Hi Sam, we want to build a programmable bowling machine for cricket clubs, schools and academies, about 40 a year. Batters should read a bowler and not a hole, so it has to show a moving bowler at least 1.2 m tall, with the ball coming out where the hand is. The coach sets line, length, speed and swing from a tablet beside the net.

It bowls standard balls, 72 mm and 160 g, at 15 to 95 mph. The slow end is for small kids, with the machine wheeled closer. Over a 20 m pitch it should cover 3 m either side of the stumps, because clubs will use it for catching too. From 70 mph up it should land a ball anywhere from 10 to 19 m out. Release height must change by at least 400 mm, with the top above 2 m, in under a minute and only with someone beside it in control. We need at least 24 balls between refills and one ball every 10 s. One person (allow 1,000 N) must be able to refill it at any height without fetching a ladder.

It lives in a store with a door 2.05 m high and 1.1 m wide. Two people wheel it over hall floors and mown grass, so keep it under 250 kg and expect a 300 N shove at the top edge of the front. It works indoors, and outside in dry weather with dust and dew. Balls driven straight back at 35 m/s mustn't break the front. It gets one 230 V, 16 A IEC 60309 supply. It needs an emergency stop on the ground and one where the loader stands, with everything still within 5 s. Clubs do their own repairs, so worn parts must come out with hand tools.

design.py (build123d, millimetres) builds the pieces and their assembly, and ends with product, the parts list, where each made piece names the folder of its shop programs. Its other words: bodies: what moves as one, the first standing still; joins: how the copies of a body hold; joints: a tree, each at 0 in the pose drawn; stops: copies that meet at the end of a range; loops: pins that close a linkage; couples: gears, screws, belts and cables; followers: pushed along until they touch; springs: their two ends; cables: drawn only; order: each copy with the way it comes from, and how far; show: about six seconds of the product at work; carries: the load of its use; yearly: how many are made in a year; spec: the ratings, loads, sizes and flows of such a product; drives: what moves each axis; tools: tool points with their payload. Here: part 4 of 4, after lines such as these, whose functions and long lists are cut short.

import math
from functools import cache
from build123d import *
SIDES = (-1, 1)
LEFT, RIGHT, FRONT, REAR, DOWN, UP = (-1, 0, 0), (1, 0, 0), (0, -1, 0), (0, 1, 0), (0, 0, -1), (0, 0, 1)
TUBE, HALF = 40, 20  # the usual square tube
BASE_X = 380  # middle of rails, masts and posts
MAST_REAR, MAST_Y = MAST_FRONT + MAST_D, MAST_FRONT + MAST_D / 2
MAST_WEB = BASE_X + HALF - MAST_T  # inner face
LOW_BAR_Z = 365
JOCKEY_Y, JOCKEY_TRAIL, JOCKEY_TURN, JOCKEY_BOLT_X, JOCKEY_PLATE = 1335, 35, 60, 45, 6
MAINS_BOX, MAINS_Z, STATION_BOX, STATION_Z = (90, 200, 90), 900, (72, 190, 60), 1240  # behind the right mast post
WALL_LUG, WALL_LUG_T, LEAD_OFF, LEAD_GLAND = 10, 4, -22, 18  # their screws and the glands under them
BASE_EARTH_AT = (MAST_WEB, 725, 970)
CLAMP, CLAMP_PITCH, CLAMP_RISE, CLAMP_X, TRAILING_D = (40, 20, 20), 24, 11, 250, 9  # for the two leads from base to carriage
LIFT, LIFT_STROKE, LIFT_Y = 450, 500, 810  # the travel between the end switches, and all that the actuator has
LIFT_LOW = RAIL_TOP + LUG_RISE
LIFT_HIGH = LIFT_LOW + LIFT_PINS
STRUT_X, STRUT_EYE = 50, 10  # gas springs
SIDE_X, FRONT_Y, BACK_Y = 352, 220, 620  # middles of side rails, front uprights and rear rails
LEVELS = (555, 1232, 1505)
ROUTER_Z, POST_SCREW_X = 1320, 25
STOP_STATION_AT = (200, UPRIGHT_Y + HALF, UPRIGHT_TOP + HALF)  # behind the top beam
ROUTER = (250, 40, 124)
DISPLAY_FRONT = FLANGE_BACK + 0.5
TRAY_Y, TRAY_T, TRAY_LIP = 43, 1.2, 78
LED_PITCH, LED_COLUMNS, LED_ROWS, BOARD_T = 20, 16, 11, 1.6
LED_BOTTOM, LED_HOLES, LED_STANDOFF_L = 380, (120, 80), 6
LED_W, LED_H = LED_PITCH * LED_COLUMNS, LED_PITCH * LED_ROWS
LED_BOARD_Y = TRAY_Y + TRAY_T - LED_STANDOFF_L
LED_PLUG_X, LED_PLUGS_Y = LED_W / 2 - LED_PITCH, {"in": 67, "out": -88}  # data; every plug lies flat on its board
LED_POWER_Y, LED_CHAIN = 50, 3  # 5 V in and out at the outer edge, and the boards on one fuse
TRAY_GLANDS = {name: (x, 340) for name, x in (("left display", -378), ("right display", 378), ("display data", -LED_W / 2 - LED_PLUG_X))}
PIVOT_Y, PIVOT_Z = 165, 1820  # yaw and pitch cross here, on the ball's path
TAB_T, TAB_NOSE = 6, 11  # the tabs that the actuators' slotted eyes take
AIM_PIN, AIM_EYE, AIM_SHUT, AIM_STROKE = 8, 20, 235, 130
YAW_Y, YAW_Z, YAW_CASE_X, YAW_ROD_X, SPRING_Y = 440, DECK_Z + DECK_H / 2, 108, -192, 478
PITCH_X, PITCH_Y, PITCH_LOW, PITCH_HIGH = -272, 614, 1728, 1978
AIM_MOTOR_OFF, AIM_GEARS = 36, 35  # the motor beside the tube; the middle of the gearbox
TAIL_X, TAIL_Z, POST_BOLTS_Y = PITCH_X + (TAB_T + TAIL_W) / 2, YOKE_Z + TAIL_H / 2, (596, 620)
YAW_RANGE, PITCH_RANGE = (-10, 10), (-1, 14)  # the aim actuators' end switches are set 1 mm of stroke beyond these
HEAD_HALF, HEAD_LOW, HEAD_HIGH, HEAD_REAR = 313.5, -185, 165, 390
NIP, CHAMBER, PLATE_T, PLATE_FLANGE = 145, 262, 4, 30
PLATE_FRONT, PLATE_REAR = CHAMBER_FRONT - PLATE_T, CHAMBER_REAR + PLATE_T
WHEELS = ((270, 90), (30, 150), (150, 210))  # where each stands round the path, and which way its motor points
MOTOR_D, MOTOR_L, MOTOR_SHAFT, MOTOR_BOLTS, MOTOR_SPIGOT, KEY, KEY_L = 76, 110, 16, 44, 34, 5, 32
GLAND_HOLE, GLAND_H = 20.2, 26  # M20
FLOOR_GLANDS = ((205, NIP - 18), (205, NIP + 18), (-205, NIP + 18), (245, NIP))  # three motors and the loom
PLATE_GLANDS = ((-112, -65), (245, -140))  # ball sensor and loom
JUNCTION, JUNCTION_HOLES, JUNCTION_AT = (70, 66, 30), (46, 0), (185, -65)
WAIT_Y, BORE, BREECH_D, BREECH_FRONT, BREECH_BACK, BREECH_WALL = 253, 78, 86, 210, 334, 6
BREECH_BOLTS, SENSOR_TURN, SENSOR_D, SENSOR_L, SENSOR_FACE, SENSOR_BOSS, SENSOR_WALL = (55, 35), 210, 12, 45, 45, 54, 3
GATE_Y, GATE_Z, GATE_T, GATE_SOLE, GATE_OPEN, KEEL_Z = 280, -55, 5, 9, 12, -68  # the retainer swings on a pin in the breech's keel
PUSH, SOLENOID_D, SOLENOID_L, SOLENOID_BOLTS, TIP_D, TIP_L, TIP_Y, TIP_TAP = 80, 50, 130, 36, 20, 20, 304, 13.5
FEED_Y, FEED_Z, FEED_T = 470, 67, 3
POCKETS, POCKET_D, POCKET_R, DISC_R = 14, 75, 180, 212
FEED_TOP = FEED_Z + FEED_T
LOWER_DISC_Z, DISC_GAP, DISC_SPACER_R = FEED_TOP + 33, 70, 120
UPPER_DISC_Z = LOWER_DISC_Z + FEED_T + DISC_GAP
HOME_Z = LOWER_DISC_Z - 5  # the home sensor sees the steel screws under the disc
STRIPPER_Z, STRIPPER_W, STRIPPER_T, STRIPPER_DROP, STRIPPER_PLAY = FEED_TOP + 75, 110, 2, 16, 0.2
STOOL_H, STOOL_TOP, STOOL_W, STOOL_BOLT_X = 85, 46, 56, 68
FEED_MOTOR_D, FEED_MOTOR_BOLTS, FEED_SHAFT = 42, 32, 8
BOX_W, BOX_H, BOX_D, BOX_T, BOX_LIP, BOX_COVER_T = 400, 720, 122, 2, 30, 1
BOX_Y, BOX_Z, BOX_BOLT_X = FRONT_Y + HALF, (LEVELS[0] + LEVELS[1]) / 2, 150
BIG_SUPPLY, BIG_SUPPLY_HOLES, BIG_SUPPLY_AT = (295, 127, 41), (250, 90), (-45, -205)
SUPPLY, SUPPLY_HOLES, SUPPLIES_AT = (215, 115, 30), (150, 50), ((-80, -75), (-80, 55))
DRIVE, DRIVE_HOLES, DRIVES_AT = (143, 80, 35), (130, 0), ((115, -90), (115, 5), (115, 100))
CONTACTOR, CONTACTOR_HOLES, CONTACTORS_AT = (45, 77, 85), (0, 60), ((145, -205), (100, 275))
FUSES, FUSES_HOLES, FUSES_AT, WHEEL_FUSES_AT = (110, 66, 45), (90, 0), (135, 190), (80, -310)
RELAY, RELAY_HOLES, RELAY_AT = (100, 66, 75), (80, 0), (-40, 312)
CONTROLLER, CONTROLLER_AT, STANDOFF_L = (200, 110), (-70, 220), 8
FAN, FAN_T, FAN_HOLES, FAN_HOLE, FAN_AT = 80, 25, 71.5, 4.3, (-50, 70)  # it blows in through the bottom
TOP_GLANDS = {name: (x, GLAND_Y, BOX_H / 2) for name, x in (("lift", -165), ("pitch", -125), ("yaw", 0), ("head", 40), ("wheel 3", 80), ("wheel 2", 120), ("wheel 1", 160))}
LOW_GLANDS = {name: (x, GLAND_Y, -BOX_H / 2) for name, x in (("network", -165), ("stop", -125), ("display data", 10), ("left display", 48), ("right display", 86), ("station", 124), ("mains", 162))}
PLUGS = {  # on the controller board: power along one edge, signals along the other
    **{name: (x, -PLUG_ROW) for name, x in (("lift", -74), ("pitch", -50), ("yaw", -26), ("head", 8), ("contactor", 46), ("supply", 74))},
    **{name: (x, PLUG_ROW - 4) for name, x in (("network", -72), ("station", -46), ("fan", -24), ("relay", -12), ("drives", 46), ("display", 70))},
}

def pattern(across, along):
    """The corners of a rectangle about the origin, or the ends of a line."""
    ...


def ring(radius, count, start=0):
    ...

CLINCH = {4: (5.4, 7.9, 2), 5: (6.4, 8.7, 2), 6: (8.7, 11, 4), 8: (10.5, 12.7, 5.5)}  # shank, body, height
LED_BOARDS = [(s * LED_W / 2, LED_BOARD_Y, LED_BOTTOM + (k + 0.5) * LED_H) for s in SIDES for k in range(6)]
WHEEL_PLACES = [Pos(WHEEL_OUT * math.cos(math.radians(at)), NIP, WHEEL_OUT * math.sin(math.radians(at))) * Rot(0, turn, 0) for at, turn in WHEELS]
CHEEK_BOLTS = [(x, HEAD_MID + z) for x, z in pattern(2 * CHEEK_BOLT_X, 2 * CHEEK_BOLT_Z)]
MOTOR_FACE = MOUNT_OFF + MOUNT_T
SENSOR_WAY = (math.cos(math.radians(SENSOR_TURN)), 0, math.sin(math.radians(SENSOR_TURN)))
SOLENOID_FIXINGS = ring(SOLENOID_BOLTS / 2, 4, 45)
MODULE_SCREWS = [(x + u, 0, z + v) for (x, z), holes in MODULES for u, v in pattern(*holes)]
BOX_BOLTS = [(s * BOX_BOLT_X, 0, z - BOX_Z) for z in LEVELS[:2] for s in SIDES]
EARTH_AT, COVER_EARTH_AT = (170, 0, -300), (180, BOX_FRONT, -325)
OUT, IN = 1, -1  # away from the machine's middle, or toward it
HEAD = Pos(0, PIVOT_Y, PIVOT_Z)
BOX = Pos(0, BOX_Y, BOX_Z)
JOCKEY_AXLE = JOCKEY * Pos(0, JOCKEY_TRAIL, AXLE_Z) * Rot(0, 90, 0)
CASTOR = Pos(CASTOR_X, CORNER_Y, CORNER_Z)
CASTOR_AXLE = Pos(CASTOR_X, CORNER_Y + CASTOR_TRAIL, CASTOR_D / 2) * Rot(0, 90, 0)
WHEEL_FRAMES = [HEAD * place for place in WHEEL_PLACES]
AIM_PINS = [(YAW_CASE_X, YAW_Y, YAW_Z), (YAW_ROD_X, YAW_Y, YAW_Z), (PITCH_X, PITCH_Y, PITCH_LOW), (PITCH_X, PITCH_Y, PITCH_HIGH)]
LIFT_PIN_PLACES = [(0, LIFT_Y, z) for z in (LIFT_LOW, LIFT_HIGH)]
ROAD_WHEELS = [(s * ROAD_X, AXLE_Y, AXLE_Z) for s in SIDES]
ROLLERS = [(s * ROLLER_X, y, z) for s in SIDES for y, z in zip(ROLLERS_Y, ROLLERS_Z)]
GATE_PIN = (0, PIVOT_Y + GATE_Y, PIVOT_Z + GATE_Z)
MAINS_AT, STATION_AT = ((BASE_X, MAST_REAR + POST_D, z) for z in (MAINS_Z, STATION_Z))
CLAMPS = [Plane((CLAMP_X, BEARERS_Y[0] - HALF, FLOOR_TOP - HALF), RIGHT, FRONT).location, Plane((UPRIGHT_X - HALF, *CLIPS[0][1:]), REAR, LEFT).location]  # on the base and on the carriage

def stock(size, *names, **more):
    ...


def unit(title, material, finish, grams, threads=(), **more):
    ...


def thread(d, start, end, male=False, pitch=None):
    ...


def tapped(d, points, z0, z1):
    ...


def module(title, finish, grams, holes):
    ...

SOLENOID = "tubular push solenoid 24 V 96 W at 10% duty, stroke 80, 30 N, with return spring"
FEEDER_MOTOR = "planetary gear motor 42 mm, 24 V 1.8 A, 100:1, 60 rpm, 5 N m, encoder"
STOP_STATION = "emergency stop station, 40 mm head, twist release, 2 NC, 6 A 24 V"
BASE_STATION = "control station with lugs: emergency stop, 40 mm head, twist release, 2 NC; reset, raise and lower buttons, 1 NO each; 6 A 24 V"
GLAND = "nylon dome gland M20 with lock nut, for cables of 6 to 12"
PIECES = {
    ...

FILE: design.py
    "Roller circlip": unit("bore circlip DIN 472 47 x 1.75, groove 49.5 x 1.85", "spring steel", "blackened spring steel", 6.5, flexible=True),
    "Face nut": unit("self-clinching nut M8, for a 10.5 hole in 2.3 sheet", "zinc steel", "zinc steel", 3, tapped(8, [(0, 0)], -0.9, CLINCH[8][2])),
    "Wheel screw": unit("socket cap screw M6 x 20, 8.8, with nylon locking patch", "zinc steel", "zinc steel", 7, [thread(6, (0, 0, 0), (0, 0, -20), True)]),
    "Motor screw": unit("socket cap screw M6 x 25, 8.8, with nylon locking patch", "zinc steel", "zinc steel", 8, [thread(6, (0, 0, 0), (0, 0, -25), True)]),
    "Wheel washer": unit("washer DIN440 M6, 22 x 2", "zinc steel", "zinc steel", 5),
    "Solenoid case": unit(SOLENOID, "steel", "zinc steel", 1200, tapped(4, SOLENOID_FIXINGS, 0, 10)),
    "Solenoid plunger": unit(SOLENOID, "steel", "bright steel", 210, [thread(6, (0, 0, TIP_Y + TIP_L - BREECH_BACK), (0, 0, TIP_Y + TIP_L - BREECH_BACK - 12), True)]),
    "Photo sensor": unit("diffuse photoelectric sensor M12 x 1, 24 V, NPN", "brass", "chrome", 25, [thread(SENSOR_D, (0, 0, 0), (0, 0, 38), True, 1)]),
    "Home sensor": unit("inductive proximity switch M12 x 1, 4 mm, 24 V, NPN", "brass", "chrome", 25, [thread(SENSOR_D, (0, 0, 0), (0, 0, 38), True, 1)]),
    "Feeder motor case": unit(FEEDER_MOTOR, "steel", "steel", 620, tapped(4, ring(FEED_MOTOR_BOLTS / 2, 4, 45), 0, -8)),
    "Feeder motor shaft": unit(FEEDER_MOTOR, "steel", "bright steel", 25),
    "Disc spacer": unit("hexagon standoff M5 x 70, female-female, 10 across flats", "aluminium", "aluminium", 15, tapped(5, [(0, 0)], 0, 12) + tapped(5, [(0, 0)], DISC_GAP, DISC_GAP - 12)),
    "Face washer": unit("EPDM-faced washer 8.4 x 24 x 2", "zinc steel", "black paint", 4),
    "Head terminal block": module("screw terminal block, 24 V 35 A, with cover", "grey plastic", 110, JUNCTION_HOLES),
    "Wheel supply": module("enclosed power supply 230 V to 48 V 2000 W, 42 A, with fan", "aluminium", 1950, BIG_SUPPLY_HOLES),
    "Actuator supply": module("enclosed power supply 230 V to 24 V 350 W, 14.6 A", "aluminium", 760, SUPPLY_HOLES),
    "Display supply": module("enclosed power supply 230 V to 5 V 200 W, 40 A", "aluminium", 660, SUPPLY_HOLES),
    "Wheel drive": module("brushless motor drive 48 V, 15 A, 35 A peak in the motor, supply current limit, Hall inputs, run/brake input, brake chopper and resistor", "black paint", 350, DRIVE_HOLES),
    "Contactor": module("DC contactor, 2 poles, 48 V 63 A, mirror contact, coil 24 V 4 W", "grey plastic", 380, CONTACTOR_HOLES),
    "Fuse block": module("fused terminal block, 32 V, 4 x 10 A and 1 x 15 A blade fuses", "grey plastic", 140, FUSES_HOLES),
    "Wheel fuse block": module("fused terminal block, 58 V 63 A, 3 x 20 A blade fuses", "grey plastic", 140, FUSES_HOLES),
    "Safety relay": module("two-channel safety relay 24 V 4 W, monitored reset, 2 NO at once and 2 NO delayed up to 30 s, 6 A", "yellow plastic", 240, RELAY_HOLES),
    "Fan": unit("axial fan 80 x 80 x 25, 24 V 2 W, 64 m3/h", "PBT", "black plastic", 80),
    "Air filter": unit("louvred filter grille for an 80 mm fan, with mat, IP43", "ABS", "grey plastic", 30),
    "Mains inlet": unit("surface IEC 60309 appliance inlet 230 V 16 A with lockable two-pole isolator switch and 16 A 30 mA RCBO, IP44", "PC", "grey plastic", 750),
    "Base station": unit(BASE_STATION, "PC", "yellow plastic", 330),
    "Base stop button": unit(BASE_STATION, "PA6", "red plastic", 20),
    "Station button": unit(BASE_STATION, "PA6", "black plastic", 8),
    "Cable clamp": unit("twin cable clamp for two 9 mm cables, centre screw", "PP", "black plastic", 11),
    "Cable gland": unit(GLAND, "PA6", "black plastic", 10, [thread(20, (0, 0, 0), (0, 0, -9), True, 1.5)]),
    "Gland nut": unit(GLAND, "PA6", "black plastic", 2, [thread(20, (0, 0, 0), (0, 0, 5), False, 1.5)]),
    "Router": unit("industrial wireless router, 24 V 6 W by passive PoE over its Ethernet lead", "aluminium", "#cfd8d2 paint", 600, [thread(5, (s * POST_SCREW_X, 0, 0), (s * POST_SCREW_X, -12, 0)) for s in SIDES]),
    "Stop station": unit(STOP_STATION, "PC", "yellow plastic", 160, tapped(5, pattern(2 * POST_SCREW_X, 0), 0, 12)),
    "Stop button": unit(STOP_STATION, "PA6", "red plastic", 20),
    # Screws in tapped holes and clinch nuts, and the pusher's tip, go in with thread-locker, which is not listed
    **stock("BEARING 6204", "Roller bearing inner ring", "Roller bearing outer ring"),
    **stock("TAPPING 4.8x13", "Shelf screw", "Platform screw", "Apron screw", "Saddle screw", "Inlet screw", "Station screw"),
    **stock("TAPPING 4.8x32", "Clamp screw"),
    **stock("TAPPING 4.2x16", "Liner screw", "Mouth screw", "Nose screw"),
    **stock("ISO7380 M10x25", "Axle screw"),
    **stock("ISO7380 M8x20", "Castor bolt", "Screen bolt", "Face bolt"),
    **stock("ISO7380 M8x16", "Buffer screw"),
    **stock("ISO7380 M6x16", "Cheek bolt", "Feeder arm bolt", "Pad screw"),
    **stock("ISO7380 M6x12", "Tray screw", "Mast stop screw"),
    **stock("ISO7380 M5x16", "Feeder bolt", "Stool bolt"),
    **stock("ISO7380 M5x12", "Disc screw", "Stripper screw"),
    **stock("ISO7380 M5x10", "Cover screw", "Floor screw", "Lid screw"),
    **stock("ISO7380 M4x16", "Earth stud"),
    **stock("ISO7380 M4x12", "Hub screw"),
    **stock("ISO7380 M4x10", "Terminal block screw", "Feeder motor screw"),
    **stock("ISO7380 M4x8", "Guard screw", "Module screw", "Box cover screw"),
    **stock("ISO7380 M3x6", "LED board screw", "Controller screw"),
    **stock("ISO4762 M8x35", "Trunnion bolt"),
    **stock("ISO4762 M8x25", "Mount bolt"),
    **stock("ISO4762 M6x20", "Pitch arm bolt"),
    **stock("ISO4762 M5x50", "Post screw"),
    **stock("ISO4762 M5x20", "Breech bolt"),
    **stock("ISO4762 M4x45", "Fan screw"),
    **stock("ISO4762 M4x20", "Filter screw"),
    **stock("ISO4762 M4x12", "Solenoid screw"),
    **stock("ISO4017 M10x130", "Yaw bearing bolt"),
    **stock("ISO4017 M10x60", "Jockey bolt"),
    **stock("ISO4017 M10x25", "Pitch bearing bolt"),
    **stock("ISO4017 M8x110", "Deck bolt"),
    **stock("ISO4017 M6x55", "Box bolt"),
    **stock("ISO4017 M6x45", "Pitch post bolt"),
    **stock("ISO10642 M5x65", "Track screw"),
    **stock("ISO4026 M6x16", "Hub set screw"),
    **stock("ISO4026 M6x6", "Bearing set screw"),
    **stock("ISO4032 M16", "Foot nut"),
    **stock("ISO4032 M4", "Stud nut"),
    **stock("ISO4035 M12x1", "Sensor nut"),
    **stock("ISO7040 M16", "Roller axle nut"),
    **stock("ISO7040 M10", "Jockey nut", "Yaw bearing nut"),
    **stock("ISO7040 M8", "Castor nut", "Screen nut", "Deck nut", "Trunnion nut"),
    **stock("ISO7040 M6", "Cheek nut", "Pitch arm nut", "Feeder arm nut", "Box nut", "Pitch post nut"),
    **stock("ISO7040 M5", "Track nut", "Breech nut", "Feeder nut", "Stool nut", "Stripper nut"),
    **stock("ISO10511 M4", "Earth nut", "Filter nut"),
    **stock("ISO7089 M16", "Roller axle washer"),
    **stock("ISO7089 M10", "Bearing washer"),
    **stock("CLINCH M6", "Tray nut"),
    **stock("CLINCH M5", "Cheek clinch nut", "Floor clinch nut"),
    **stock("CLINCH M4", "Guard nut", "Chassis clinch nut"),
    **stock("STANDOFF M3x8", "Controller standoff"),
    **stock("STANDOFF M3x6", "Display standoff"),
    **stock("DIN6799 9", "Lift pin clip"),
    **stock("DIN6799 6", "Actuator pin clip"),
}

# ---------------------------------------------------------------- order of assembly


def each(name, count):
    """Copies 1 to count, or those with the given numbers."""
    return [f"{name}-{n}" for n in (range(1, count + 1) if isinstance(count, int) else count)]


def put(name, count=1, way=None, travel=60, **more):
    return [{"put": each(name, count), **({"from": list(way), "travel": travel} if way else {}), **more}]


def together(copies, way=None, travel=60, **more):
    """The parts of one bought unit."""
    return [{"put": copies, **({"from": list(way), "travel": travel} if way else {}), **more}]


def both_sides(name, count, way=OUT, travel=60):
    """The first half from the left and the second from the right, or with IN the other way round."""
    half = count // 2
    return put(name, half, (-way, 0, 0), travel) + put(name, range(half + 1, count + 1), (way, 0, 0), travel)


def aside(name, steps, way=None, travel=60, **more):
    """Built apart, then put in as one."""
    return [{"group": name, "steps": steps}, {"put": ["@" + name], **({"from": list(way), "travel": travel} if way else {}), **more}]


def copies_in(steps):
    return [copy for step in steps for copy in (copies_in(step["steps"]) if "group" in step else step["put"]) if copy[0] != "@"]


def reverse(way):
    return tuple(-v for v in way)


def earth_stud(n, way):
    """On bare metal; the wires' ring terminals between its two nuts are not drawn"""
    return put("Earth stud", [n], reverse(way), 20) + put("Stud nut", [n], way, 20) + put("Earth nut", [n], way, 15)


def glands(numbers, way):
    return put("Cable gland", numbers, way, 20) + put("Gland nut", numbers, reverse(way), 12)


MOTOR_WAYS = [(math.sin(math.radians(turn)), 0, math.cos(math.radians(turn))) for _, turn in WHEELS]

BASE_FRAME = (
    put("Front bar") + put("Base rail", 2, REAR) + put("Lift beam", 1, UP, 100) + put("Lift lug", 2, UP) + both_sides("Outer fork cheek", 2) + put("Inner fork cheek", 2, FRONT)
    + put("Left mast", 1, UP) + put("Right mast", 1, UP) + put("Buffer shelf", 2, FRONT, 120) + put("Mast post", 2, REAR) + put("Rear post", 2, REAR) + both_sides("Hand rail", 2) + both_sides("Knee rail", 4) + both_sides("Platform rail", 2)
    + put("Jockey bar", 1, REAR) + put("Jockey sleeve", 2, REAR, 45) + put("Platform bearer", 3, UP) + put("Castor bracket", 1, REAR, 140) + put("Foot bracket", 1, REAR, 140) + put("Cradle hanger", 4, DOWN) + put("Cradle runner", 2, FRONT, 620)
)
BASE_STEPS = (
    BASE_FRAME + put("Stowage shelf", 1, UP, 20) + put("Shelf screw", 4, UP, 20) + put("Apron", 1, UP) + put("Apron screw", 5, UP, 20)
    + [step for n in (1, 2) for step in aside(f"road wheel {n}", together(each("Road wheel bearings", [n]) + each("Road wheel rim", [n]) + each("Road wheel tyre", [n])) + put("Road axle", [n], RIGHT, 110) + put("Road spacer", [n], LEFT, 20) + put("Road spacer", [n + 2], RIGHT, 20), FRONT, 280)]
    + both_sides("Axle screw", 4, OUT, 30)
    + together(["Castor plate-1", "Castor fork-1", "Castor wheel-1"], REAR, 200) + both_sides("Castor nut", 4, OUT, 45) + put("Castor bolt", 4, UP, 25)
    + aside("foot", put("Levelling foot") + put("Foot nut", 1, UP), DOWN) + put("Foot nut", [2], UP, 35)
    + together(["Jockey tube-1", "Jockey leg-1", "Jockey rim-1", "Jockey tyre-1"], FRONT, 40) + put("Jockey bolt", 2, FRONT, 65) + put("Jockey nut", 2, REAR, 20)
    + put("Rubber buffer", 2, UP, 20) + put("Buffer screw", 2, DOWN, 20) + earth_stud(3, RIGHT) + put("Cable clamp", 1, FRONT, 20) + put("Clamp screw", 1, FRONT, 40)
)
CARRIAGE_FRAME = (
    put("Cross rail", 3) + put("Rear upright", 2, REAR) + put("Carriage foot", 2, DOWN) + put("Top beam", 1, UP) + put("Post arm", 2, REAR) + put("Push post", 1, REAR) + put("Lift lug", (3, 4), DOWN)
    + put("Side rail", (1, 3), LEFT) + put("Side rail", (2, 4), RIGHT) + both_sides("Deck rail", 2) + put("Front upright", 2, FRONT) + put("Box rail", 2, FRONT) + put("Cross rail", [4], FRONT) + put("Screen bracket", 6, FRONT)
    + both_sides("Roller sleeve", 4, OUT, 45) + put("Rail sleeve", 4, UP, 45) + put("Small sleeve", 8, REAR, 45)
)
ROLLER_STEPS = [step for n in range(1, 5) for way in [LEFT if n < 3 else RIGHT] for step in aside(f"roller {n}", put("Guide roller", [n]) + together(each("Roller bearing outer ring", [n]) + each("Roller bearing inner ring", [n]), way, 25) + put("Roller circlip", [n], way, 15), way, 25)]
CARRIAGE_STEPS = (
    CARRIAGE_FRAME + both_sides("Roller axle", 4, OUT, 75) + put("Roller shim", 4, UP, 35) + both_sides("Roller axle washer", 4, IN, 30) + both_sides("Roller axle nut", 4, IN, 30) + ROLLER_STEPS + both_sides("Side pad", 4, OUT, 20) + both_sides("Pad washer", 4, OUT, 20) + both_sides("Pad screw", 4, OUT, 30)
    + put("Tie saddle", 4, LEFT, 10) + put("Saddle screw", 4, LEFT, 20) + put("Cable clamp", [2], LEFT, 20) + put("Clamp screw", [2], LEFT, 40)
    + put("Router", 1, LEFT, 200) + put("Post screw", 2, REAR) + together(["Stop station-1", "Stop button-1"], REAR) + put("Post screw", (3, 4), FRONT)
)
LIFT_STEPS = (
    together(["Lift actuator case-1", "Lift actuator rod-1"], path=[[0, -40, 0], [-200, 0, 0], [0, 45, 0], [0, 0, 1750]]) + put("Lift pin", 2, RIGHT, 110) + both_sides("Lift spacer", 4, OUT, 45)
    + together(["Gas spring rod-1", "Gas spring tube-1"], LEFT, 25) + together(["Gas spring rod-2", "Gas spring tube-2"], RIGHT, 25) + put("Lift pin clip", 4, FRONT, 20)
    + [step for n in (1, 2) for step in aside(f"mast stop {n}", put("Mast stop", [n]) + put("Rubber buffer", [n + 2], DOWN, 40) + put("Buffer screw", [n + 2], UP, 20), UP, 70)] + put("Mast stop screw", 4, REAR, 20)
    + put("Platform", 1, UP) + put("Platform screw", 12, UP, 20)
    + put("Mains inlet", 1, REAR) + put("Inlet screw", 2, REAR, 20) + together(["Base station-1", "Base stop button-1", *each("Station button", 3)], REAR) + put("Station screw", 2, REAR, 20)
)
BOX_COVER_STEPS = put("Control cover") + earth_stud(2, FRONT) + put("Air filter", [2], REAR, 20) + put("Filter screw", 4, REAR, 25) + put("Filter nut", range(5, 9), FRONT, 15)
BOX_STEPS = aside("control box", (
    put("Control chassis") + both_sides("Chassis clinch nut", 4, IN, 10) + put("Controller standoff", 8, FRONT, 15)
    + put("Control roof", 1, UP, 20) + glands(range(10, 17), UP) + glands(range(17, 24), DOWN)
    + put("Fan", 1, REAR, 110) + put("Air filter", 1, DOWN, 20) + put("Fan screw", 4, DOWN, 50) + put("Filter nut", 4, UP, 15) + earth_stud(1, REAR)
    + together(["Wheel supply-1", "Actuator supply-1", "Display supply-1", "Safety relay-1", "Fuse block-1", "Wheel fuse block-1", *each("Contactor", 2), *each("Wheel drive", 3)], REAR, 130) + put("Module screw", len(MODULE_SCREWS), FRONT, 15)
    + put("Controller board", 1, REAR, 130) + put("Controller screw", 8, REAR, 15)
), REAR, 100) + put("Box bolt", 4, FRONT) + put("Box nut", 4, REAR, 130) + aside("control cover", BOX_COVER_STEPS, path=[[0, 0, -18], [0, 130, 0]]) + both_sides("Box cover screw", 4, OUT, 15)
DECK_STEPS = put("Deck packer", 2, UP, 20) + aside("deck", (
    put("Deck tie") + both_sides("Deck side", 2) + put("Pivot beam", 1, DOWN) + put("Yaw anchor", 1, FRONT, 20) + put("Deck sleeve", 4, UP) + put("Track sleeve", 2, UP) + put("Pivot sleeve", 2, UP, 85)
    + put("Tail track", 1, UP, 20) + put("Track screw", 2, UP, 70) + put("Track nut", 2, DOWN, 15)
    + together(["Pivot bearing housing-1", "Pivot bearing inner ring-1"], UP) + together(["Pivot bearing housing-2", "Pivot bearing inner ring-2"], DOWN)
    + put("Bearing washer", 2, UP, 10) + put("Yaw bearing bolt", 2, UP, 135) + put("Bearing washer", (3, 4), DOWN, 25) + put("Yaw bearing nut", 2, DOWN, 20)
), UP, 140) + put("Deck bolt", 4, UP, 115) + put("Deck nut", 4, DOWN, 20)
YOKE_FRAME = put("Yoke bar") + put("Yaw shaft", 1, DOWN) + both_sides("Yoke arm", 2) + put("Yoke tail", 1, REAR) + put("Yaw tab", 1, RIGHT)
YOKE_STEPS = aside("yoke", YOKE_FRAME, UP, 190) + put("Bearing set screw", 2, FRONT)


def wheel_unit(n):
    way, back = MOTOR_WAYS[n - 1], reverse(MOTOR_WAYS[n - 1])
    steps = put("Motor mount", [n]) + together([f"Wheel motor stator-{n}", f"Wheel motor rotor-{n}"], way, 110) + put("Motor screw", range(4 * n - 3, 4 * n + 1), back, 30)
    steps += put("Wheel key", [n], (way[2], 0, -way[0]), 10) + aside(f"wheel {n}", put("Wheel core", [n]) + put("Wheel tyre", [n], way, 80), back, 90) + put("Wheel washer", [n], back, 35) + put("Wheel screw", [n], back, 55)
    return aside(f"wheel unit {n}", steps, REAR, 280) + put("Mount washer", (2 * n - 1, 2 * n), FRONT, 10) + put("Mount bolt", (2 * n - 1, 2 * n), FRONT, 30)


def cheek_unit(n):
    nuts = put("Cheek clinch nut", (2 * n - 1, 2 * n), DOWN, 10) + put("Cheek clinch nut", (2 * n + 3, 2 * n + 4), UP, 10) + put("Cheek clinch nut", range(4 * n + 5, 4 * n + 9), (RIGHT, LEFT)[n - 1], 10)
    return aside(f"cheek {n}", put("Head cheek", [n]) + nuts, (LEFT, RIGHT)[n - 1])


BREECH_STEPS = (
    put("Breech") + put("Ball retainer", 1, path=[[0, 0, 28], [0, -130, 0]]) + put("Actuator pin", [5], LEFT, 30) + put("Actuator pin clip", [5], REAR, 15)
    + together(["Solenoid case-1", "Solenoid plunger-1"], REAR, 30) + put("Solenoid screw", 4, FRONT, 140) + put("Pusher tip", 1, FRONT, 120)
)
REAR_PLATE_STEPS = (
    put("Rear plate") + glands((4, 5), REAR) + aside("breech", BREECH_STEPS, UP, 130) + put("Breech bolt", 4, REAR, 25) + put("Breech nut", 4, FRONT, 15) + put("Sensor nut", [3], FRONT, 50) + put("Photo sensor", 1, SENSOR_WAY, 20) + put("Sensor nut", 1, SENSOR_WAY, 35)
    + put("Left feeder arm", 1, REAR) + put("Right feeder arm", 1, REAR) + put("Feeder arm bolt", 4, REAR, 20) + put("Feeder arm nut", 4, FRONT, 15)
    + put("Pitch arm", 1, REAR) + put("Pitch arm bolt", 2, REAR, 25) + put("Pitch arm nut", 2, FRONT, 15) + put("Head terminal block", 1, REAR) + put("Terminal block screw", 2, FRONT, 15)
)
ROTOR_STEPS = put("Lower feeder disc") + put("Disc spacer", 4, UP, 20) + put("Disc screw", 4, DOWN, 15)
FEEDER_STEPS = (
    put("Feeder floor") + put("Feeder drum", 1, UP) + put("Home sensor", 1, DOWN, 35) + put("Sensor nut", [2], DOWN, 25)
    + aside("feeder drive", put("Motor stool") + together(["Feeder motor case-1", "Feeder motor shaft-1"], DOWN, 110) + put("Feeder motor screw", 4, UP, 15) + put("Feeder hub", 1, UP, 20) + put("Hub set screw", 1, RIGHT, 20), UP, 200)
    + put("Stool bolt", 4, UP, 20) + put("Stool nut", 4, DOWN, 15)
)
CHEEK_NUT_STEPS = [step for n, (way, (x, z)) in enumerate(((way, at) for way in (1, -1) for at in CHEEK_BOLTS), 1) for step in put("Cheek nut", [n], path=[[0, 12 * way, 0], [-math.copysign(26, x), 0, 0], [0, 0, math.copysign(80, z)]])]
HEAD_STEPS = (
    put("Front plate") + put("Trunnion", 2, FRONT, 20) + put("Trunnion bolt", 4, FRONT, 40) + put("Trunnion nut", 4, REAR, 15) + put("Mouth", 1, FRONT, 20) + put("Mouth screw", 5, REAR, 20)
    + wheel_unit(1) + wheel_unit(2) + wheel_unit(3) + aside("rear plate", REAR_PLATE_STEPS, REAR, 90)
    + put("Mount washer", range(7, 13), REAR, 10) + put("Mount bolt", range(7, 13), REAR, 30)
    + cheek_unit(1) + cheek_unit(2) + put("Cheek bolt", 4, FRONT, 20) + put("Cheek bolt", range(5, 9), REAR, 20) + CHEEK_NUT_STEPS
    + put("Nose panel", 1, FRONT) + put("Nose screw", 10, FRONT, 20)
    + aside("feeder", FEEDER_STEPS, UP, 150) + put("Feeder bolt", 4, UP, 20) + put("Feeder nut", 4, DOWN, 15)
    + aside("feeder rotor", ROTOR_STEPS, UP, 130) + put("Ball stripper", 1, FRONT, 65) + put("Stripper screw", 1, path=[[0, 80, 0], [0, 0, 120]]) + put("Stripper nut", 1, FRONT, 15)
    + put("Upper feeder disc", 1, UP) + put("Disc screw", range(5, 9), UP, 15) + put("Hub screw", 3, UP, 15)
    + aside("head floor", put("Head floor") + put("Guard nut", 6, UP, 10) + put("Floor clinch nut", 2, FRONT, 10) + glands(range(6, 10), DOWN) + put("Wheel guard", 1, DOWN, 20) + put("Guard screw", 6, DOWN, 12), DOWN, 90) + put("Floor screw", 4, DOWN, 15)
    + put("Head lid", 1, UP, 70) + put("Lid screw", 4, UP, 15)
)
COVER_STEPS = put("Rear cover", 1, LEFT, 320) + put("Right rear cover", 1, RIGHT, 320) + both_sides("Cover screw", 8, OUT, 15) + put("Cover screw", (9, 10), REAR, 15)
POST_STEPS = put("Pitch post", 1, LEFT, 30) + put("Pitch post bolt", 2, LEFT, 50) + put("Pitch post nut", 2, RIGHT, 20)

AIM_STEPS = (
    aside("head", HEAD_STEPS, path=[[0, 52, 0], [0, 0, 500]])
    + together(["Pivot bearing housing-3", "Pivot bearing inner ring-3"], LEFT, 45) + together(["Pivot bearing housing-4", "Pivot bearing inner ring-4"], RIGHT, 45)
    + put("Bearing washer", (5, 6), LEFT, 10) + put("Bearing washer", (7, 8), RIGHT, 10) + both_sides("Pitch bearing bolt", 4, OUT, 30) + put("Bearing set screw", (3, 4), REAR, 8)
    + POST_STEPS + together(["Aim actuator case-2", "Aim actuator rod-2"], REAR, 30) + put("Actuator pin", (3, 4), LEFT, 30) + put("Actuator pin clip", (3, 4), REAR, 15)
)
YAW_STEPS = together(["Aim actuator case-1", "Aim actuator rod-1"], FRONT, 50) + put("Actuator pin", 2, UP, 30) + put("Actuator pin clip", 2, REAR, 15) + put("Yaw spring", 1, UP, 40)
DISPLAY_STEPS = (
    put("Display tray") + put("Display standoff", 48, REAR, 15) + both_sides("Tray nut", 4, IN, 10) + glands(3, REAR)
    + put("LED board", 12, FRONT, 40) + put("LED board screw", 48, FRONT, 15) + put("Window liner", 1, FRONT, 40) + put("Liner screw", 4, REAR, 20)
)
RAIL_STEPS = aside("left rail", put("Left screen rail") + put("Face nut", 8, REAR, 10), LEFT, 80) + aside("right rail", put("Right screen rail") + put("Face nut", range(9, 17), REAR, 10), RIGHT, 80)
SCREEN_STEPS = (
    aside("screen", DISPLAY_STEPS + RAIL_STEPS + both_sides("Tray screw", 4, OUT, 15), FRONT, 120) + both_sides("Screen bolt", 6, OUT, 25) + both_sides("Screen nut", 6, IN, 15)
    + aside("face", put("Face sheet") + put("Diffuser", 1, REAR, 20), FRONT, 40) + put("Face washer", 16, FRONT, 10) + put("Face bolt", 16, FRONT, 30)
)
ORDER = BASE_STEPS + aside("carriage", CARRIAGE_STEPS, UP, 1600) + LIFT_STEPS + BOX_STEPS + DECK_STEPS + YOKE_STEPS + YAW_STEPS + AIM_STEPS + SCREEN_STEPS + COVER_STEPS

# ---------------------------------------------------------------- bodies and joins

MOVING = {
    **{f"road wheel {n}": [f"Road wheel rim-{n}", f"Road wheel tyre-{n}"] for n in (1, 2)},
    "jockey leg": ["Jockey leg-1"],
    "jockey wheel": ["Jockey rim-1", "Jockey tyre-1"],
    "castor fork": ["Castor fork-1"],
    "castor wheel": ["Castor wheel-1"],
    **{f"roller {n}": [f"Guide roller-{n}", f"Roller bearing outer ring-{n}", f"Roller circlip-{n}"] for n in range(1, 5)},
    "lift case": ["Lift actuator case-1"],
    "lift rod": ["Lift actuator rod-1"],
    **{f"gas {part} {n}": [f"Gas spring {part}-{n}"] for n in (1, 2) for part in ("rod", "tube")},
    "yaw case": ["Aim actuator case-1"],
    "yaw rod": ["Aim actuator rod-1"],
    "pitch case": ["Aim actuator case-2"],
    "pitch rod": ["Aim actuator rod-2"],
    **{f"wheel {n}": [f"{name}-{n}" for name in ("Wheel motor rotor", "Wheel key", "Wheel core", "Wheel tyre", "Wheel washer", "Wheel screw")] for n in (1, 2, 3)},
    "pusher": ["Solenoid plunger-1", "Pusher tip-1"],
    "retainer": ["Ball retainer-1"],
    "feeder rotor": copies_in(ROTOR_STEPS) + ["Feeder motor shaft-1", "Feeder hub-1", "Hub set screw-1", "Upper feeder disc-1", *each("Disc screw", range(5, 9)), *each("Hub screw", 3)],
}
ON_YOKE = copies_in(YOKE_STEPS + POST_STEPS) + each("Pivot bearing inner ring", 2) + each("Pivot bearing housing", (3, 4)) + each("Bearing washer", range(5, 9)) + each("Pitch bearing bolt", 4) + each("Actuator pin", (2, 3)) + each("Actuator pin clip", (2, 3))
ON_HEAD = copies_in(HEAD_STEPS + COVER_STEPS) + each("Pivot bearing inner ring", (3, 4)) + each("Bearing set screw", (3, 4)) + ["Actuator pin-4", "Actuator pin clip-4"]
ON_CARRIAGE = copies_in(CARRIAGE_STEPS + BOX_STEPS + DECK_STEPS + SCREEN_STEPS) + ["Lift pin-2", "Actuator pin-1", "Actuator pin clip-1", "Yaw spring-1"] + each("Lift spacer", (2, 4)) + each("Lift pin clip", (2, 4))
APART = {copy for copies in MOVING.values() for copy in copies}
BODIES = {
    "base": copies_in(BASE_FRAME),
    "carriage": [copy for copy in ON_CARRIAGE if copy not in APART and copy not in ON_YOKE],
    "yoke": ON_YOKE,
    "head": [copy for copy in ON_HEAD if copy not in APART],
    **MOVING,
}


def join(kind, first, *others):
    return [[first, other, kind] for other in others]


def side_welds(n, mast):
    """MIG fillet welds of one side of base, carriage, deck and yoke; n is 1 on the left and 2 on the right."""
    return (
        join("weld", "Front bar-1", f"Base rail-{n}", f"Outer fork cheek-{n}", f"Inner fork cheek-{n}")
        + join("weld", f"Base rail-{n}", "Lift beam-1", mast, f"Mast post-{n}", f"Rear post-{n}") + join("weld", "Lift beam-1", f"Lift lug-{n}")
        + join("weld", mast, f"Mast post-{n}", f"Buffer shelf-{n}", f"Hand rail-{n}") + join("weld", f"Mast post-{n}", f"Hand rail-{n}", f"Platform rail-{n}", *each("Knee rail", (2 * n - 1, 2 * n)))
        + join("weld", f"Rear post-{n}", f"Hand rail-{n}", f"Platform rail-{n}", *each("Knee rail", (2 * n - 1, 2 * n)), "Platform bearer-3", "Jockey bar-1", ("Castor bracket-1", "Foot bracket-1")[n - 1])
        + join("weld", f"Platform rail-{n}", *each("Platform bearer", 2)) + join("weld", "Jockey bar-1", ("Castor bracket-1", "Foot bracket-1")[n - 1])
        + join("weld", f"Cradle hanger-{2 * n - 1}", "Platform bearer-1", f"Cradle runner-{n}") + join("weld", f"Cradle hanger-{2 * n}", "Platform bearer-3", f"Cradle runner-{n}")
        + join("weld", f"Rear upright-{n}", *each("Cross rail", 3), f"Carriage foot-{n}", "Top beam-1") + join("weld", f"Post arm-{n}", f"Cross rail-{n + 1}", "Push post-1") + join("weld", "Push post-1", f"Lift lug-{n + 2}")
        + join("weld", f"Side rail-{n}", "Cross rail-1") + join("weld", f"Side rail-{n + 2}", "Cross rail-2") + join("weld", f"Deck rail-{n}", "Cross rail-3")
        + join("weld", f"Front upright-{n}", f"Side rail-{n}", f"Side rail-{n + 2}", f"Deck rail-{n}", *each("Box rail", 2), "Cross rail-4", *each("Screen bracket", range(3 * n - 2, 3 * n + 1)))
        + join("weld", f"Deck side-{n}", "Deck tie-1", "Pivot beam-1") + join("weld", "Yoke bar-1", f"Yoke arm-{n}")
        + [[f"{tube}-{n}", f"{name} sleeve-{k}", "weld"] for tube, name in (("Rear upright", "Roller"), ("Deck rail", "Rail"), ("Box rail", "Small"), ("Deck side", "Deck")) for k in (2 * n - 1, 2 * n)]
        + [[tube, name, "weld"] for tube, name in (("Jockey bar-1", f"Jockey sleeve-{n}"), ("Deck tie-1", f"Track sleeve-{n}"), ("Push post-1", f"Small sleeve-{n + 4}"), ("Top beam-1", f"Small sleeve-{n + 6}"))]
        + join("weld", "Pivot beam-1", f"Pivot sleeve-{n}")
    )


JOINS = (
    side_welds(1, "Left mast-1") + side_welds(2, "Right mast-1")
    + join("weld", "Base rail-2", "Foot bracket-1") + join("weld", "Deck tie-1", "Yaw anchor-1") + join("weld", "Yoke bar-1", "Yaw shaft-1", "Yoke tail-1") + join("weld", "Yoke tail-1", "Yaw tab-1")
    + join("weld", "Feeder floor-1", "Feeder drum-1")  # TIG stitches, none along the two flats of the floor's rim
    + [[f"Guide roller-{n}", f"Roller bearing outer ring-{n}", "press"] for n in range(1, 5)]
    + [[f"Wheel tyre-{n}", f"Wheel core-{n}", "overmould"] for n in (1, 2, 3)]
    + join("glue", "Face sheet-1", "Diffuser-1")  # clear transfer tape round its edge
    + join("press", "Left screen rail-1", *each("Face nut", 8)) + join("press", "Right screen rail-1", *each("Face nut", range(9, 17)))
    + join("press", "Display tray-1", *each("Display standoff", 48), *each("Tray nut", 4))
    + join("press", "Control chassis-1", *each("Controller standoff", 8), *each("Chassis clinch nut", 4))
    + join("press", "Head cheek-1", *each("Cheek clinch nut", (1, 2, 5, 6, 9, 10, 11, 12))) + join("press", "Head cheek-2", *each("Cheek clinch nut", (3, 4, 7, 8, 13, 14, 15, 16)))
    + join("press", "Head floor-1", *each("Guard nut", 6), *each("Floor clinch nut", 2))
)


def joint(name, kind, on, moves, at, axis, span=None, **more):
    return {"name": name, "type": kind, "on": on, "moves": moves, "at": list(at), "axis": list(axis), **({"range": list(span)} if span else {}), **more}


YAW_OUT, PITCH_OUT = YAW_CASE_X - YAW_ROD_X - AIM_SHUT, PITCH_HIGH - PITCH_LOW - AIM_SHUT  # how far the rods stand out
JOINTS = [
    joint("lift", "slide", "base", "carriage", (0, MAST_Y, LIFT_HIGH), UP, (0, LIFT)),
    joint("yaw", "hinge", "carriage", "yoke", HEAD.position, UP, YAW_RANGE),
    joint("pitch", "hinge", "yoke", "head", HEAD.position, RIGHT, PITCH_RANGE),
    *[joint(f"wheel {n}", "hinge", "head", f"wheel {n}", frame.position, way) for n, (frame, way) in enumerate(zip(WHEEL_FRAMES, MOTOR_WAYS), 1)],
    joint("pusher", "slide", "head", "pusher", (0, PIVOT_Y + BREECH_BACK, PIVOT_Z), FRONT, (0, PUSH)),
    joint("retainer", "hinge", "head", "retainer", GATE_PIN, RIGHT, (0, GATE_OPEN)),
    joint("feeder", "hinge", "head", "feeder rotor", (0, PIVOT_Y + FEED_Y, PIVOT_Z + UPPER_DISC_Z), UP),
    joint("lift case", "hinge", "base", "lift case", LIFT_PIN_PLACES[0], RIGHT),
    joint("lift rod", "slide", "lift case", "lift rod", LIFT_PIN_PLACES[0], UP, (0, LIFT_STROKE)),
    *[joint(f"gas rod {n}", "hinge", "base", f"gas rod {n}", (s * STRUT_X, LIFT_Y, LIFT_LOW), RIGHT) for n, s in enumerate(SIDES, 1)],
    *[joint(f"gas tube {n}", "slide", f"gas rod {n}", f"gas tube {n}", (s * STRUT_X, LIFT_Y, LIFT_LOW), UP, (-30, LIFT + 20)) for n, s in enumerate(SIDES, 1)],
    joint("yaw case", "hinge", "carriage", "yaw case", AIM_PINS[0], UP),
    joint("yaw rod", "slide", "yaw case", "yaw rod", AIM_PINS[0], LEFT, (-YAW_OUT, AIM_STROKE - YAW_OUT)),
    joint("pitch case", "hinge", "yoke", "pitch case", AIM_PINS[2], RIGHT),
    joint("pitch rod", "slide", "pitch case", "pitch rod", AIM_PINS[2], UP, (-PITCH_OUT, AIM_STROKE - PITCH_OUT)),
    *[joint(f"roller {n}", "hinge", "carriage", f"roller {n}", at, RIGHT) for n, at in enumerate(ROLLERS, 1)],
    *[joint(f"road wheel {n}", "hinge", "base", f"road wheel {n}", at, RIGHT) for n, at in enumerate(ROAD_WHEELS, 1)],
    joint("jockey steer", "hinge", "base", "jockey leg", (0, JOCKEY_Y, LOW_BAR_Z), UP),
    joint("jockey wheel", "hinge", "jockey leg", "jockey wheel", JOCKEY_AXLE.position, Plane(JOCKEY_AXLE).z_dir),
    joint("castor swivel", "hinge", "base", "castor fork", CASTOR.position, UP),
    joint("castor wheel", "hinge", "castor fork", "castor wheel", CASTOR_AXLE.position, RIGHT),
]


BLACK, GREY, YELLOW, EARTH = "black rubber", "grey plastic", "#d8c84a plastic", "#7fae3a plastic"
OVER_ALL = 108  # how far from the box's back a wire passes over every unit


def laid(body, d, corners, frame=Location()):
    """Points of a cable that is tied along corners, each bent to a little over three diameters."""
    path = [(frame * Pos(*c)).position for c in corners]
    ways = [(b - a).normalized() for a, b in zip(path, path[1:])]
    points = [(path[0], ways[0])]
    for corner, before, after in zip(path[1:], ways, ways[1:]):
        back = 3.2 * d * math.tan(math.radians(before.get_angle(after)) / 2)
        points += [(corner - before * back, before), (corner + after * back, after)] if back > 0.5 else []
    return [[body, list(p), list(w)] for p, w in points + [(path[-1], ways[-1])]]


def cable(d, finish, *runs):
    """Runs of (body, corners, frame); the cable hangs free between them."""
    return {"d": d, "finish": finish, "through": [point for body, corners, *frame in runs for point in laid(body, d, corners, *frame)]}


def terminal(at, size, n, back=BOX_T):
    """Terminal n, counted upward, of a unit on a wall."""
    count = int(size[1] - 14) // 10
    return (at[0] + size[0] / 2 - 6, back + size[2] / 2 + 3, at[1] + 9.5 * (n % count - (count - 1) / 2))


def plug(name):
    x, y = PLUGS[name]
    return (CONTROLLER_AT[0] + x, STANDOFF_L + BOARD_T + 8, CONTROLLER_AT[1] - y)


def level(point, y):
    return (point[0], y, point[2])


def link(d, finish, start, end, y):
    """From one terminal to another in the box, y from its back."""
    return cable(d, finish, ("carriage", [start, level(start, y), level(end, y), end], BOX))


def leaving(start, gland):
    """From a terminal in the box out through a gland."""
    x, y, z = gland
    way = math.copysign(1, z)
    return ("carriage", [start, level(start, y), (x, y, z - 46 * way), (x, y, z + (GLAND_H + 4) * way)], BOX)


def under(gland, drop):
    """Below one of the box's glands, measured from the floor."""
    return (gland[0], BOX_Y + gland[1], BOX_Z + gland[2] - drop)


def bight(gland):
    """A loose loop behind the box, on the way to the head: it can give 250, and the aim asks for 60."""
    x, y, z = gland
    return ("carriage", [(x, y, z + GLAND_H + 10), (x, y, z + 65), (x, y + 75, z + 65), (x, y + 75, z - 90), (x, y + 165, z - 90), (x, y + 165, z + 20)], BOX)


def entering(n, *corners):
    """Up through gland n of the head's floor."""
    return ("head", [(*FLOOR_GLANDS[n], HEAD_LOW - GLAND_H - 6), *corners], HEAD)


def wheel_lead(n):
    """Three phases and the Hall sensors, to the motor's end cap."""
    x, y = FLOOR_GLANDS[n]
    cap = (WHEEL_PLACES[n] * Pos((-18, 18, -18)[n], y - NIP, MOTOR_FACE + MOTOR_L)).position
    way = Vector(MOTOR_WAYS[n])
    corner = cap + way * ((x - cap.X) / way.X)
    gland = TOP_GLANDS[f"wheel {n + 1}"]
    return cable(8, BLACK, leaving(terminal(DRIVES_AT[n], DRIVE, -1), gland), bight(gland), entering(n, corner, cap))


def data_plug(n, name):
    """The mouth of a plug on board n; the left column's boards lie upside down."""
    x, _, z = LED_BOARDS[n]
    side, y = math.copysign(1, x), LED_PLUGS_Y[name]
    return (x + side * LED_PLUG_X, LED_WIRE_Y, z + side * (y + math.copysign(9, y)))


def data_jumper(a, b):
    """It lies on the boards, between two columns of LEDs, or passes over their top."""
    start, end = data_plug(a, "out"), data_plug(b, "in")
    top = LED_BOTTOM + 6 * LED_H + 7
    return cable(3, GREY, ("carriage", [start, *([(p[0], p[1], top) for p in (start, end)] if start[0] != end[0] else []), end]))


def power_plug(n, way, out=0):
    """Board n's lower or upper 5 V plug, at its outer edge; out: beyond it, behind the rail's flange."""
    x, _, z = LED_BOARDS[n]
    return (x + math.copysign(LED_W / 2 - 1 + out, x), LED_WIRE_Y, z + way * LED_POWER_Y)


def to_tray(d, finish, start, name, drop, *onward):
    """From the box through a gland of the display's tray."""
    (x, z), low = TRAY_GLANDS[name], under(LOW_GLANDS[name], drop)
    return cable(d, finish, leaving(start, LOW_GLANDS[name]), ("carriage", [under(LOW_GLANDS[name], 36), low, (x, 120, low[2]), (x, 120, z), *(onward or [(x, TRAY_Y - 6, z)])]))


def chain_feed(n):
    """One fused pair of a display lead, from its gland to board n."""
    (x, z), end = TRAY_GLANDS["left display" if n < 6 else "right display"], power_plug(n, -1)
    return cable(6, BLACK, ("carriage", [(x, TRAY_Y - 6, z), (x, FEED_WIRE_Y, z), (x, FEED_WIRE_Y, end[2]), end]))


def trailing(finish, end, name, side, *fixed):
    """From the box through both clamps to a unit on the base. The loop between the clamps hangs free and takes the lift's stroke."""
    gland, (low, high) = LOW_GLANDS[name], ((place * Pos(side * CLAMP_PITCH / 2, 0, CLAMP_RISE)).position for place in CLAMPS[::-1])
    turn = under(gland, 75)
    moving = [under(gland, 36), turn, (low.X, low.Y, turn[2]), (low.X, low.Y, TRAILING_Z)]
    return cable(TRAILING_D, finish, leaving(end, gland), ("carriage", moving), ("base", [(high.X, high.Y, TRAILING_Z), (high.X, high.Y, fixed[0][2]), *fixed]))


def wall_gland(at, size, drop=0):
    """Under a unit on the mast post."""
    return (at[0] + LEAD_OFF, at[1] + size[2] / 2, at[2] - size[1] / 2 - LEAD_GLAND - drop)


def head_lead(d, corners, n):
    """From a part of the head to terminal n of its block."""
    end = terminal(JUNCTION_AT, JUNCTION, n, PLATE_REAR)
    return cable(d, BLACK, ("head", [*corners, level(end, corners[-1][1]), end], HEAD))


def hank(turns, z):
    """Spare lead, coiled on the lowest cross rail."""
    corners = [(-100, BACK_Y + HALF - 4), (-100, BACK_Y - HALF - 6), (-325, BACK_Y - HALF - 6), (-325, BACK_Y + HALF - 4)]
    return [(*corners[k % 4], z + 1.6 * k) for k in range(4 * turns + 2)]


FEED_WIRE_Y, LED_WIRE_Y, TRAILING_Z = DISPLAY_FRONT + 6.5, LED_BOARD_Y - BOARD_T - 4, 320
DATA_CHAIN = [*range(6), *range(11, 5, -1)]  # up the left column and down the right
SENSOR_END = Vector(0, WAIT_Y, 0) + Vector(SENSOR_WAY) * (SENSOR_FACE + SENSOR_L)
LOOM_END = terminal(JUNCTION_AT, JUNCTION, 0, PLATE_REAR)
MAINS_END, MAINS_SIDE = terminal(BIG_SUPPLY_AT, BIG_SUPPLY, 0), (BASE_X + MAINS_BOX[0] / 2, MAINS_AT[1] + 20, BASE_EARTH_AT[2])
PITCH_LEAD_X = TAIL_X + 36
ROUTER_FACE, LEAD_X, LEAD_Y = LIFT_Y - HALF - ROUTER[1], -306, BACK_Y + HALF - 4

# Rails. 230 V 13 A: inlet on the base with isolator and 16 A RCBO; a fixed 3 x 1.5 mm2 flex, clamped at both ends of its loop, to the three supplies.
#   Its earth goes to a stud on the base and to the chassis stud, and from there to cover and carriage. Only 48 V and less leaves the box.
#   48 V 42 A: wheel supply, contactor 1 and wheel fuse block in 10 mm2; a 20 A fuse and 2.5 mm2 to each drive. Each drive is set to draw 14 A at most:
#   that is the rated 1.1 N m at 4500 rpm on all three at once, and the 3 N m peak (35 A in the motor) up to 1500 rpm.
#   24 V 14.6 A: actuator supply, 15 A fuse, controller; back through contactor 2 to its three bridges, the lift's relays and the pusher's switch.
#   5 V 40 A: display supply; a 10 A fuse and 2.5 mm2 for each chain of three LED boards (8.1 A), in and out by 12 A plugs.  3.3 V 1 A: made on the controller.
# Loads. Wheel motors and their Hall sensors: wheel drives, one 8 mm lead each; the drives take speeds over RS-485.
#   Lift (3.5 A, Hall counter): a shunt with an amplifier, and two 12 A relays. Their coils are fed only by the raise and lower buttons of the base station,
#   so it moves only while someone beside it holds a button; the processor can stop it, but not start it.
#   Yaw and pitch (2 A, potentiometer): a DRV8871 bridge and an input each, one lead each.
#   Feeder motor (1.8 A, encoder), pusher (4 A), ball sensor and home sensor: third bridge, a MOSFET and inputs, by the head loom and its block.
#   Fan, safety relay and router: 24 V from the controller; the router talks Ethernet to it over the same lead.
#   Display data: controller, with clamp diodes on each line, its own lead, then from board to board.
# Stop. Both contacts of both stop buttons, 1.3 m up on the base and on the carriage for the platform, lie in the safety relay's two channels.
#   At once it drops contactor 2 (lift, aim, feeder, pusher) and the drives' run inputs, on which they brake the wheels into their resistors in about 3 s;
#   after 6 s it drops contactor 1. It closes again only on the reset button, and only if both mirror contacts have closed.
CABLES = [
    trailing(BLACK, MAINS_END, "mains", 1, wall_gland(MAINS_AT, MAINS_BOX, 45), wall_gland(MAINS_AT, MAINS_BOX)),
    trailing(GREY, terminal(RELAY_AT, RELAY, 0), "station", -1, (318, 815, 780), (318, 815, wall_gland(STATION_AT, STATION_BOX, 110)[2]), wall_gland(STATION_AT, STATION_BOX, 40), wall_gland(STATION_AT, STATION_BOX)),
    cable(3, EARTH, ("base", [MAINS_SIDE, (440, *MAINS_SIDE[1:]), (440, *BASE_EARTH_AT[1:]), (MAST_WEB + 13, *BASE_EARTH_AT[1:])])),
    link(3, EARTH, MAINS_END, level(EARTH_AT, 12), 55),
    link(3, EARTH, level(EARTH_AT, 12), level(BOX_BOLTS[1], 12), 30),
    cable(3, EARTH, ("carriage", [level(EARTH_AT, 12), (188, 34, -300), (188, 34, -170), (188, 90, -170), (188, 90, -300), level(COVER_EARTH_AT, 90), level(COVER_EARTH_AT, BOX_D - 9)], BOX)),  # long enough to lay the cover down
    link(8, GREY, terminal(BIG_SUPPLY_AT, BIG_SUPPLY, 1), terminal(SUPPLIES_AT[0], SUPPLY, 0), 80),
    link(8, GREY, terminal(SUPPLIES_AT[0], SUPPLY, 1), terminal(SUPPLIES_AT[1], SUPPLY, 0), 76),
    *[link(7, BLACK, terminal(BIG_SUPPLY_AT, BIG_SUPPLY, 7 + n), terminal(CONTACTORS_AT[0], CONTACTOR, 4 + n), OVER_ALL + 4) for n in (0, 1)],
    *[link(7, BLACK, terminal(CONTACTORS_AT[0], CONTACTOR, n), terminal(WHEEL_FUSES_AT, FUSES, n), OVER_ALL - 4 + 8 * n) for n in (0, 1)],
    *[link(7, BLACK, terminal(WHEEL_FUSES_AT, FUSES, -1 - n), terminal(at, DRIVE, 0), OVER_ALL - 6 + 7 * n) for n, at in enumerate(DRIVES_AT)],
    link(7, BLACK, terminal(SUPPLIES_AT[0], SUPPLY, -1), terminal(FUSES_AT, FUSES, 0), 66),
    *[link(6, BLACK, terminal(SUPPLIES_AT[1], SUPPLY, -1 - n), terminal(FUSES_AT, FUSES, 2 - n), 76) for n in (0, 1)],
    link(7, BLACK, terminal(FUSES_AT, FUSES, -1), plug("supply"), 96),
    link(7, BLACK, plug("contactor"), terminal(CONTACTORS_AT[1], CONTACTOR, 0), OVER_ALL),
    link(4, GREY, plug("relay"), terminal(RELAY_AT, RELAY, 1), 86),
    link(4, GREY, terminal(RELAY_AT, RELAY, 0), plug("station"), 82),  # the cores of raise and lower
    *[link(5, GREY, terminal(RELAY_AT, RELAY, 2 + n), terminal(at, CONTACTOR, 2), OVER_ALL + 6) for n, at in enumerate(CONTACTORS_AT)],  # coil and mirror contact
    link(4, GREY, terminal(RELAY_AT, RELAY, 2), terminal(DRIVES_AT[2], DRIVE, 4), OVER_ALL - 4),  # run input
    link(4, GREY, plug("drives"), terminal(DRIVES_AT[2], DRIVE, 3), 56),
    *[link(5, GREY, terminal(DRIVES_AT[n + 1], DRIVE, 2), terminal(DRIVES_AT[n], DRIVE, 3), 48) for n in (0, 1)],  # RS-485 and run input
    cable(2.5, BLACK, ("carriage", [plug("fan"), level(plug("fan"), 56), (FAN_AT[0] - 38, 56, -300), (FAN_AT[0] - 38, 56, BOX_T + FAN_T - BOX_H / 2)], BOX)),
    *[wheel_lead(n) for n in range(3)],
    *[to_tray(11, BLACK, terminal(FUSES_AT, FUSES, n), name, 58 + 17 * n) for n, name in ((1, "left display"), (2, "right display"))],
    to_tray(6, GREY, plug("display"), "display data", 110, (data_plug(0, "in")[0], FEED_WIRE_Y, TRAY_GLANDS["display data"][1]), (data_plug(0, "in")[0], LED_WIRE_Y, LED_BOTTOM), data_plug(0, "in")),
    cable(8, GREY, leaving(plug("head"), TOP_GLANDS["head"]), bight(TOP_GLANDS["head"]), entering(3, (*FLOOR_GLANDS[3], PLATE_GLANDS[1][1]), (PLATE_GLANDS[1][0], 340, PLATE_GLANDS[1][1]), level(LOOM_END, 340), LOOM_END)),
    head_lead(6, [SENSOR_END, (PLATE_GLANDS[0][0], WAIT_Y, PLATE_GLANDS[0][1]), (PLATE_GLANDS[0][0], 325, PLATE_GLANDS[0][1])], 1),
    head_lead(4, [(0, 345, -SOLENOID_D / 2), (0, 345, -65)], 2),
    head_lead(4, [(12, FEED_Y + 8, FEED_TOP + STOOL_H - FEED_T - 117), (12, FEED_Y + 8, 18), (70, FEED_Y + 8, -35), (70, 360, -35), (70, 360, -62)], 3),
    head_lead(4, [(0, FEED_Y + DISC_SPACER_R, HOME_Z - SENSOR_L), (0, FEED_Y + DISC_SPACER_R, 25), (80, FEED_Y - 40, -20), (80, 370, -20), (80, 370, -52)], 4),
    cable(6, BLACK, leaving(plug("yaw"), TOP_GLANDS["yaw"]), ("yaw case", [(0, 0, -AIM_MOTOR_OFF - 40), (0, 0, -AIM_MOTOR_OFF - 20)], Pos(YAW_CASE_X - AIM_GEARS, YAW_Y, YAW_Z))),
    cable(
        6, BLACK, leaving(plug("pitch"), TOP_GLANDS["pitch"]),
        ("yoke", [(PITCH_LEAD_X, 385, 1560), (PITCH_LEAD_X, 385, TAIL_Z), (PITCH_LEAD_X, PITCH_Y, TAIL_Z), (PITCH_LEAD_X, PITCH_Y, 1660)]),
        ("pitch case", [(55, 0, 0), (55, 0, AIM_GEARS), (20, 0, AIM_GEARS)], Pos(AIM_PINS[2])),
    ),

    cable(  # the lift lead hangs beside the column; its loop takes the stroke
        8, BLACK, leaving(plug("lift"), TOP_GLANDS["lift"]),
        ("carriage", [under(TOP_GLANDS["lift"], -36), under(TOP_GLANDS["lift"], -66), (-165, 480, 1320), (-165, 480, 1190), (-160, 660, 1190), (-140, 660, 960), (-105, 660, 730), (-92, 660, 520)]),
        ("lift case", [(10, 700, 745), (10, 700, 790), (10, LIFT_Y - 54, 790), (10, LIFT_Y - 54, LIFT_LOW + 190)]),
    ),
    cable(
        6, BLACK, leaving(terminal(RELAY_AT, RELAY, 4), LOW_GLANDS["stop"]),
        ("carriage", [under(LOW_GLANDS["stop"], 36), under(LOW_GLANDS["stop"], 60), (-68, 800, 474), (-68, 800, 780), (-90, 800, 1150), (-90, 800, 1540), (-90, 755, 1540), (STOP_STATION_AT[0], 755, 1540), (STOP_STATION_AT[0], 755, STOP_STATION_AT[2] - 36)]),
    ),
    cable(
        6, YELLOW, leaving(plug("network"), LOW_GLANDS["network"]),
        ("carriage", [
            under(LOW_GLANDS["network"], 36), under(LOW_GLANDS["network"], 60), (-165, 520, 474), (-165, 520, LEVELS[0] + HALF + 4), (-240, LEAD_Y, LEVELS[0] + HALF + 4), *hank(2, LEVELS[0] + HALF + 4),
            (-260, BACK_Y - HALF - 6, 600), (LEAD_X, LEAD_Y, 610), (LEAD_X, LEAD_Y, 1200), (-250, LEAD_Y, 1200), (-50, 715, 1200), (-48, 715, ROUTER_Z + 32), (-48, ROUTER_FACE + 8, ROUTER_Z + 32),
        ]),
    ),
    *[chain_feed(n) for n in range(0, 12, LED_CHAIN)],
    *[cable(6, BLACK, ("carriage", [power_plug(n - 1, 1), power_plug(n - 1, 1, 42), power_plug(n, -1, 42), power_plug(n, -1)])) for n in range(12) if n % LED_CHAIN],
    *[data_jumper(a, b) for a, b in zip(DATA_CHAIN, DATA_CHAIN[1:])],
]

POCKET_STEP = 360 / POCKETS
TURNS = {"wheel 1": 1, "wheel 2": -1, "wheel 3": 1}  # each tread runs toward the window at the nip


def spin(turns):
    return {name: way * 360 * turns for name, way in TURNS.items()}


product = {
    "name": "Programmable cricket bowling machine",
    "yearly": 40,
    "pieces": PIECES,
    "bodies": BODIES,
    "joins": JOINS,
    "joints": JOINTS,
    "couples": [{"follows": f"roller {n}", "drive": "lift", "between": [f"Guide roller-{n}", "Left mast-1" if n < 3 else "Right mast-1"], "friction": True} for n in range(1, 5)],
    "followers": [{"joint": "retainer", "between": ["Ball retainer-1", "Pusher tip-1"], "toward": 1}],
    "loops": [
        {"between": ["lift rod", "carriage"], "at": LIFT_PIN_PLACES[1], "axis": RIGHT},
        *[{"between": [f"gas tube {n}", "carriage"], "at": (s * STRUT_X, LIFT_Y, LIFT_HIGH), "axis": RIGHT} for n, s in enumerate(SIDES, 1)],
        {"between": ["yaw rod", "yoke"], "at": AIM_PINS[1], "axis": UP},
        {"between": ["pitch rod", "head"], "at": AIM_PINS[3], "axis": RIGHT},
    ],
    "stops": [
        {"joint": "lift", "at": 0, "between": ["Carriage foot-1", "Rubber buffer-1"]},
        {"joint": "lift", "at": LIFT, "between": ["Guide roller-2", "Rubber buffer-3"]},
        *[{"joint": "pusher", "at": at, "between": ["Solenoid plunger-1", "Solenoid case-1"]} for at in (0, PUSH)],
        {"joint": "retainer", "at": GATE_OPEN, "between": ["Ball retainer-1", "Breech-1"]},
    ],
    "springs": [{"copy": "Yaw spring-1", "from": ["carriage", (YAW_CASE_X - TAB_NOSE, SPRING_Y, YAW_Z)], "to": ["yoke", (YAW_ROD_X + TAB_NOSE, SPRING_Y, YAW_Z)]}],
    "drives": [
        {"joint": "lift", "by": ["Lift actuator case-1", "Lift actuator rod-1"], "rated": 2000, "peak": 2000, "speed": 12, "brake": True},
        {"joint": "yaw", "by": ["Aim actuator case-1", "Aim actuator rod-1"], "rated": 115, "peak": 115, "speed": 3.3, "brake": True},
        {"joint": "pitch", "by": ["Aim actuator case-2", "Aim actuator rod-2"], "rated": 210, "peak": 210, "speed": 2, "brake": True},  # 500 N on a lever of 430 to 450
        *[{"joint": f"wheel {n}", "by": [f"Wheel motor stator-{n}", f"Wheel motor rotor-{n}"], "rated": 1.1, "peak": 3, "speed": 27000} for n in (1, 2, 3)],
        {"joint": "pusher", "by": ["Solenoid case-1", "Solenoid plunger-1"], "rated": 30, "peak": 30, "speed": 600},
        {"joint": "feeder", "by": ["Feeder motor case-1", "Feeder motor shaft-1"], "rated": 5, "peak": 5, "speed": 360},
    ],
    "tools": [{"on": "Feeder floor-1", "at": (0, PIVOT_Y + FEED_Y, PIVOT_Z + STRIPPER_Z), "payload_kg": 4.5}],  # 28 balls
    "carries": [{"on": ["Platform-1"], "newtons": 1000}],
    "cables": CABLES,
    "order": ORDER,
    "show": [
        {"move": {"lift": LIFT}, "seconds": 1.6},
        {"move": {"yaw": -8, "pitch": 6, "feeder": POCKET_STEP, **spin(2)}, "seconds": 1},
        {"light": True, "seconds": 0.3},
        {"move": {"pusher": PUSH, **spin(3)}, "seconds": 0.2, "steady": True},
        {"move": {"pusher": 0, **spin(4)}, "seconds": 0.3, "steady": True},
        {"move": {"yaw": 7, "pitch": 13, "feeder": 2 * POCKET_STEP, **spin(8)}, "seconds": 1.2},
        {"move": {"pusher": PUSH, **spin(9)}, "seconds": 0.2, "steady": True},
        {"move": {"pusher": 0, **spin(10)}, "seconds": 0.3, "steady": True},
        {"move": {"lift": 0, "yaw": 0, "pitch": 0, **spin(12)}, "seconds": 1.4},
    ],
    "spec": {
        "size": [947, None, 2030],
        "grams": 211000,
        "volts": 230,
        "watts": 2800,
    },
}
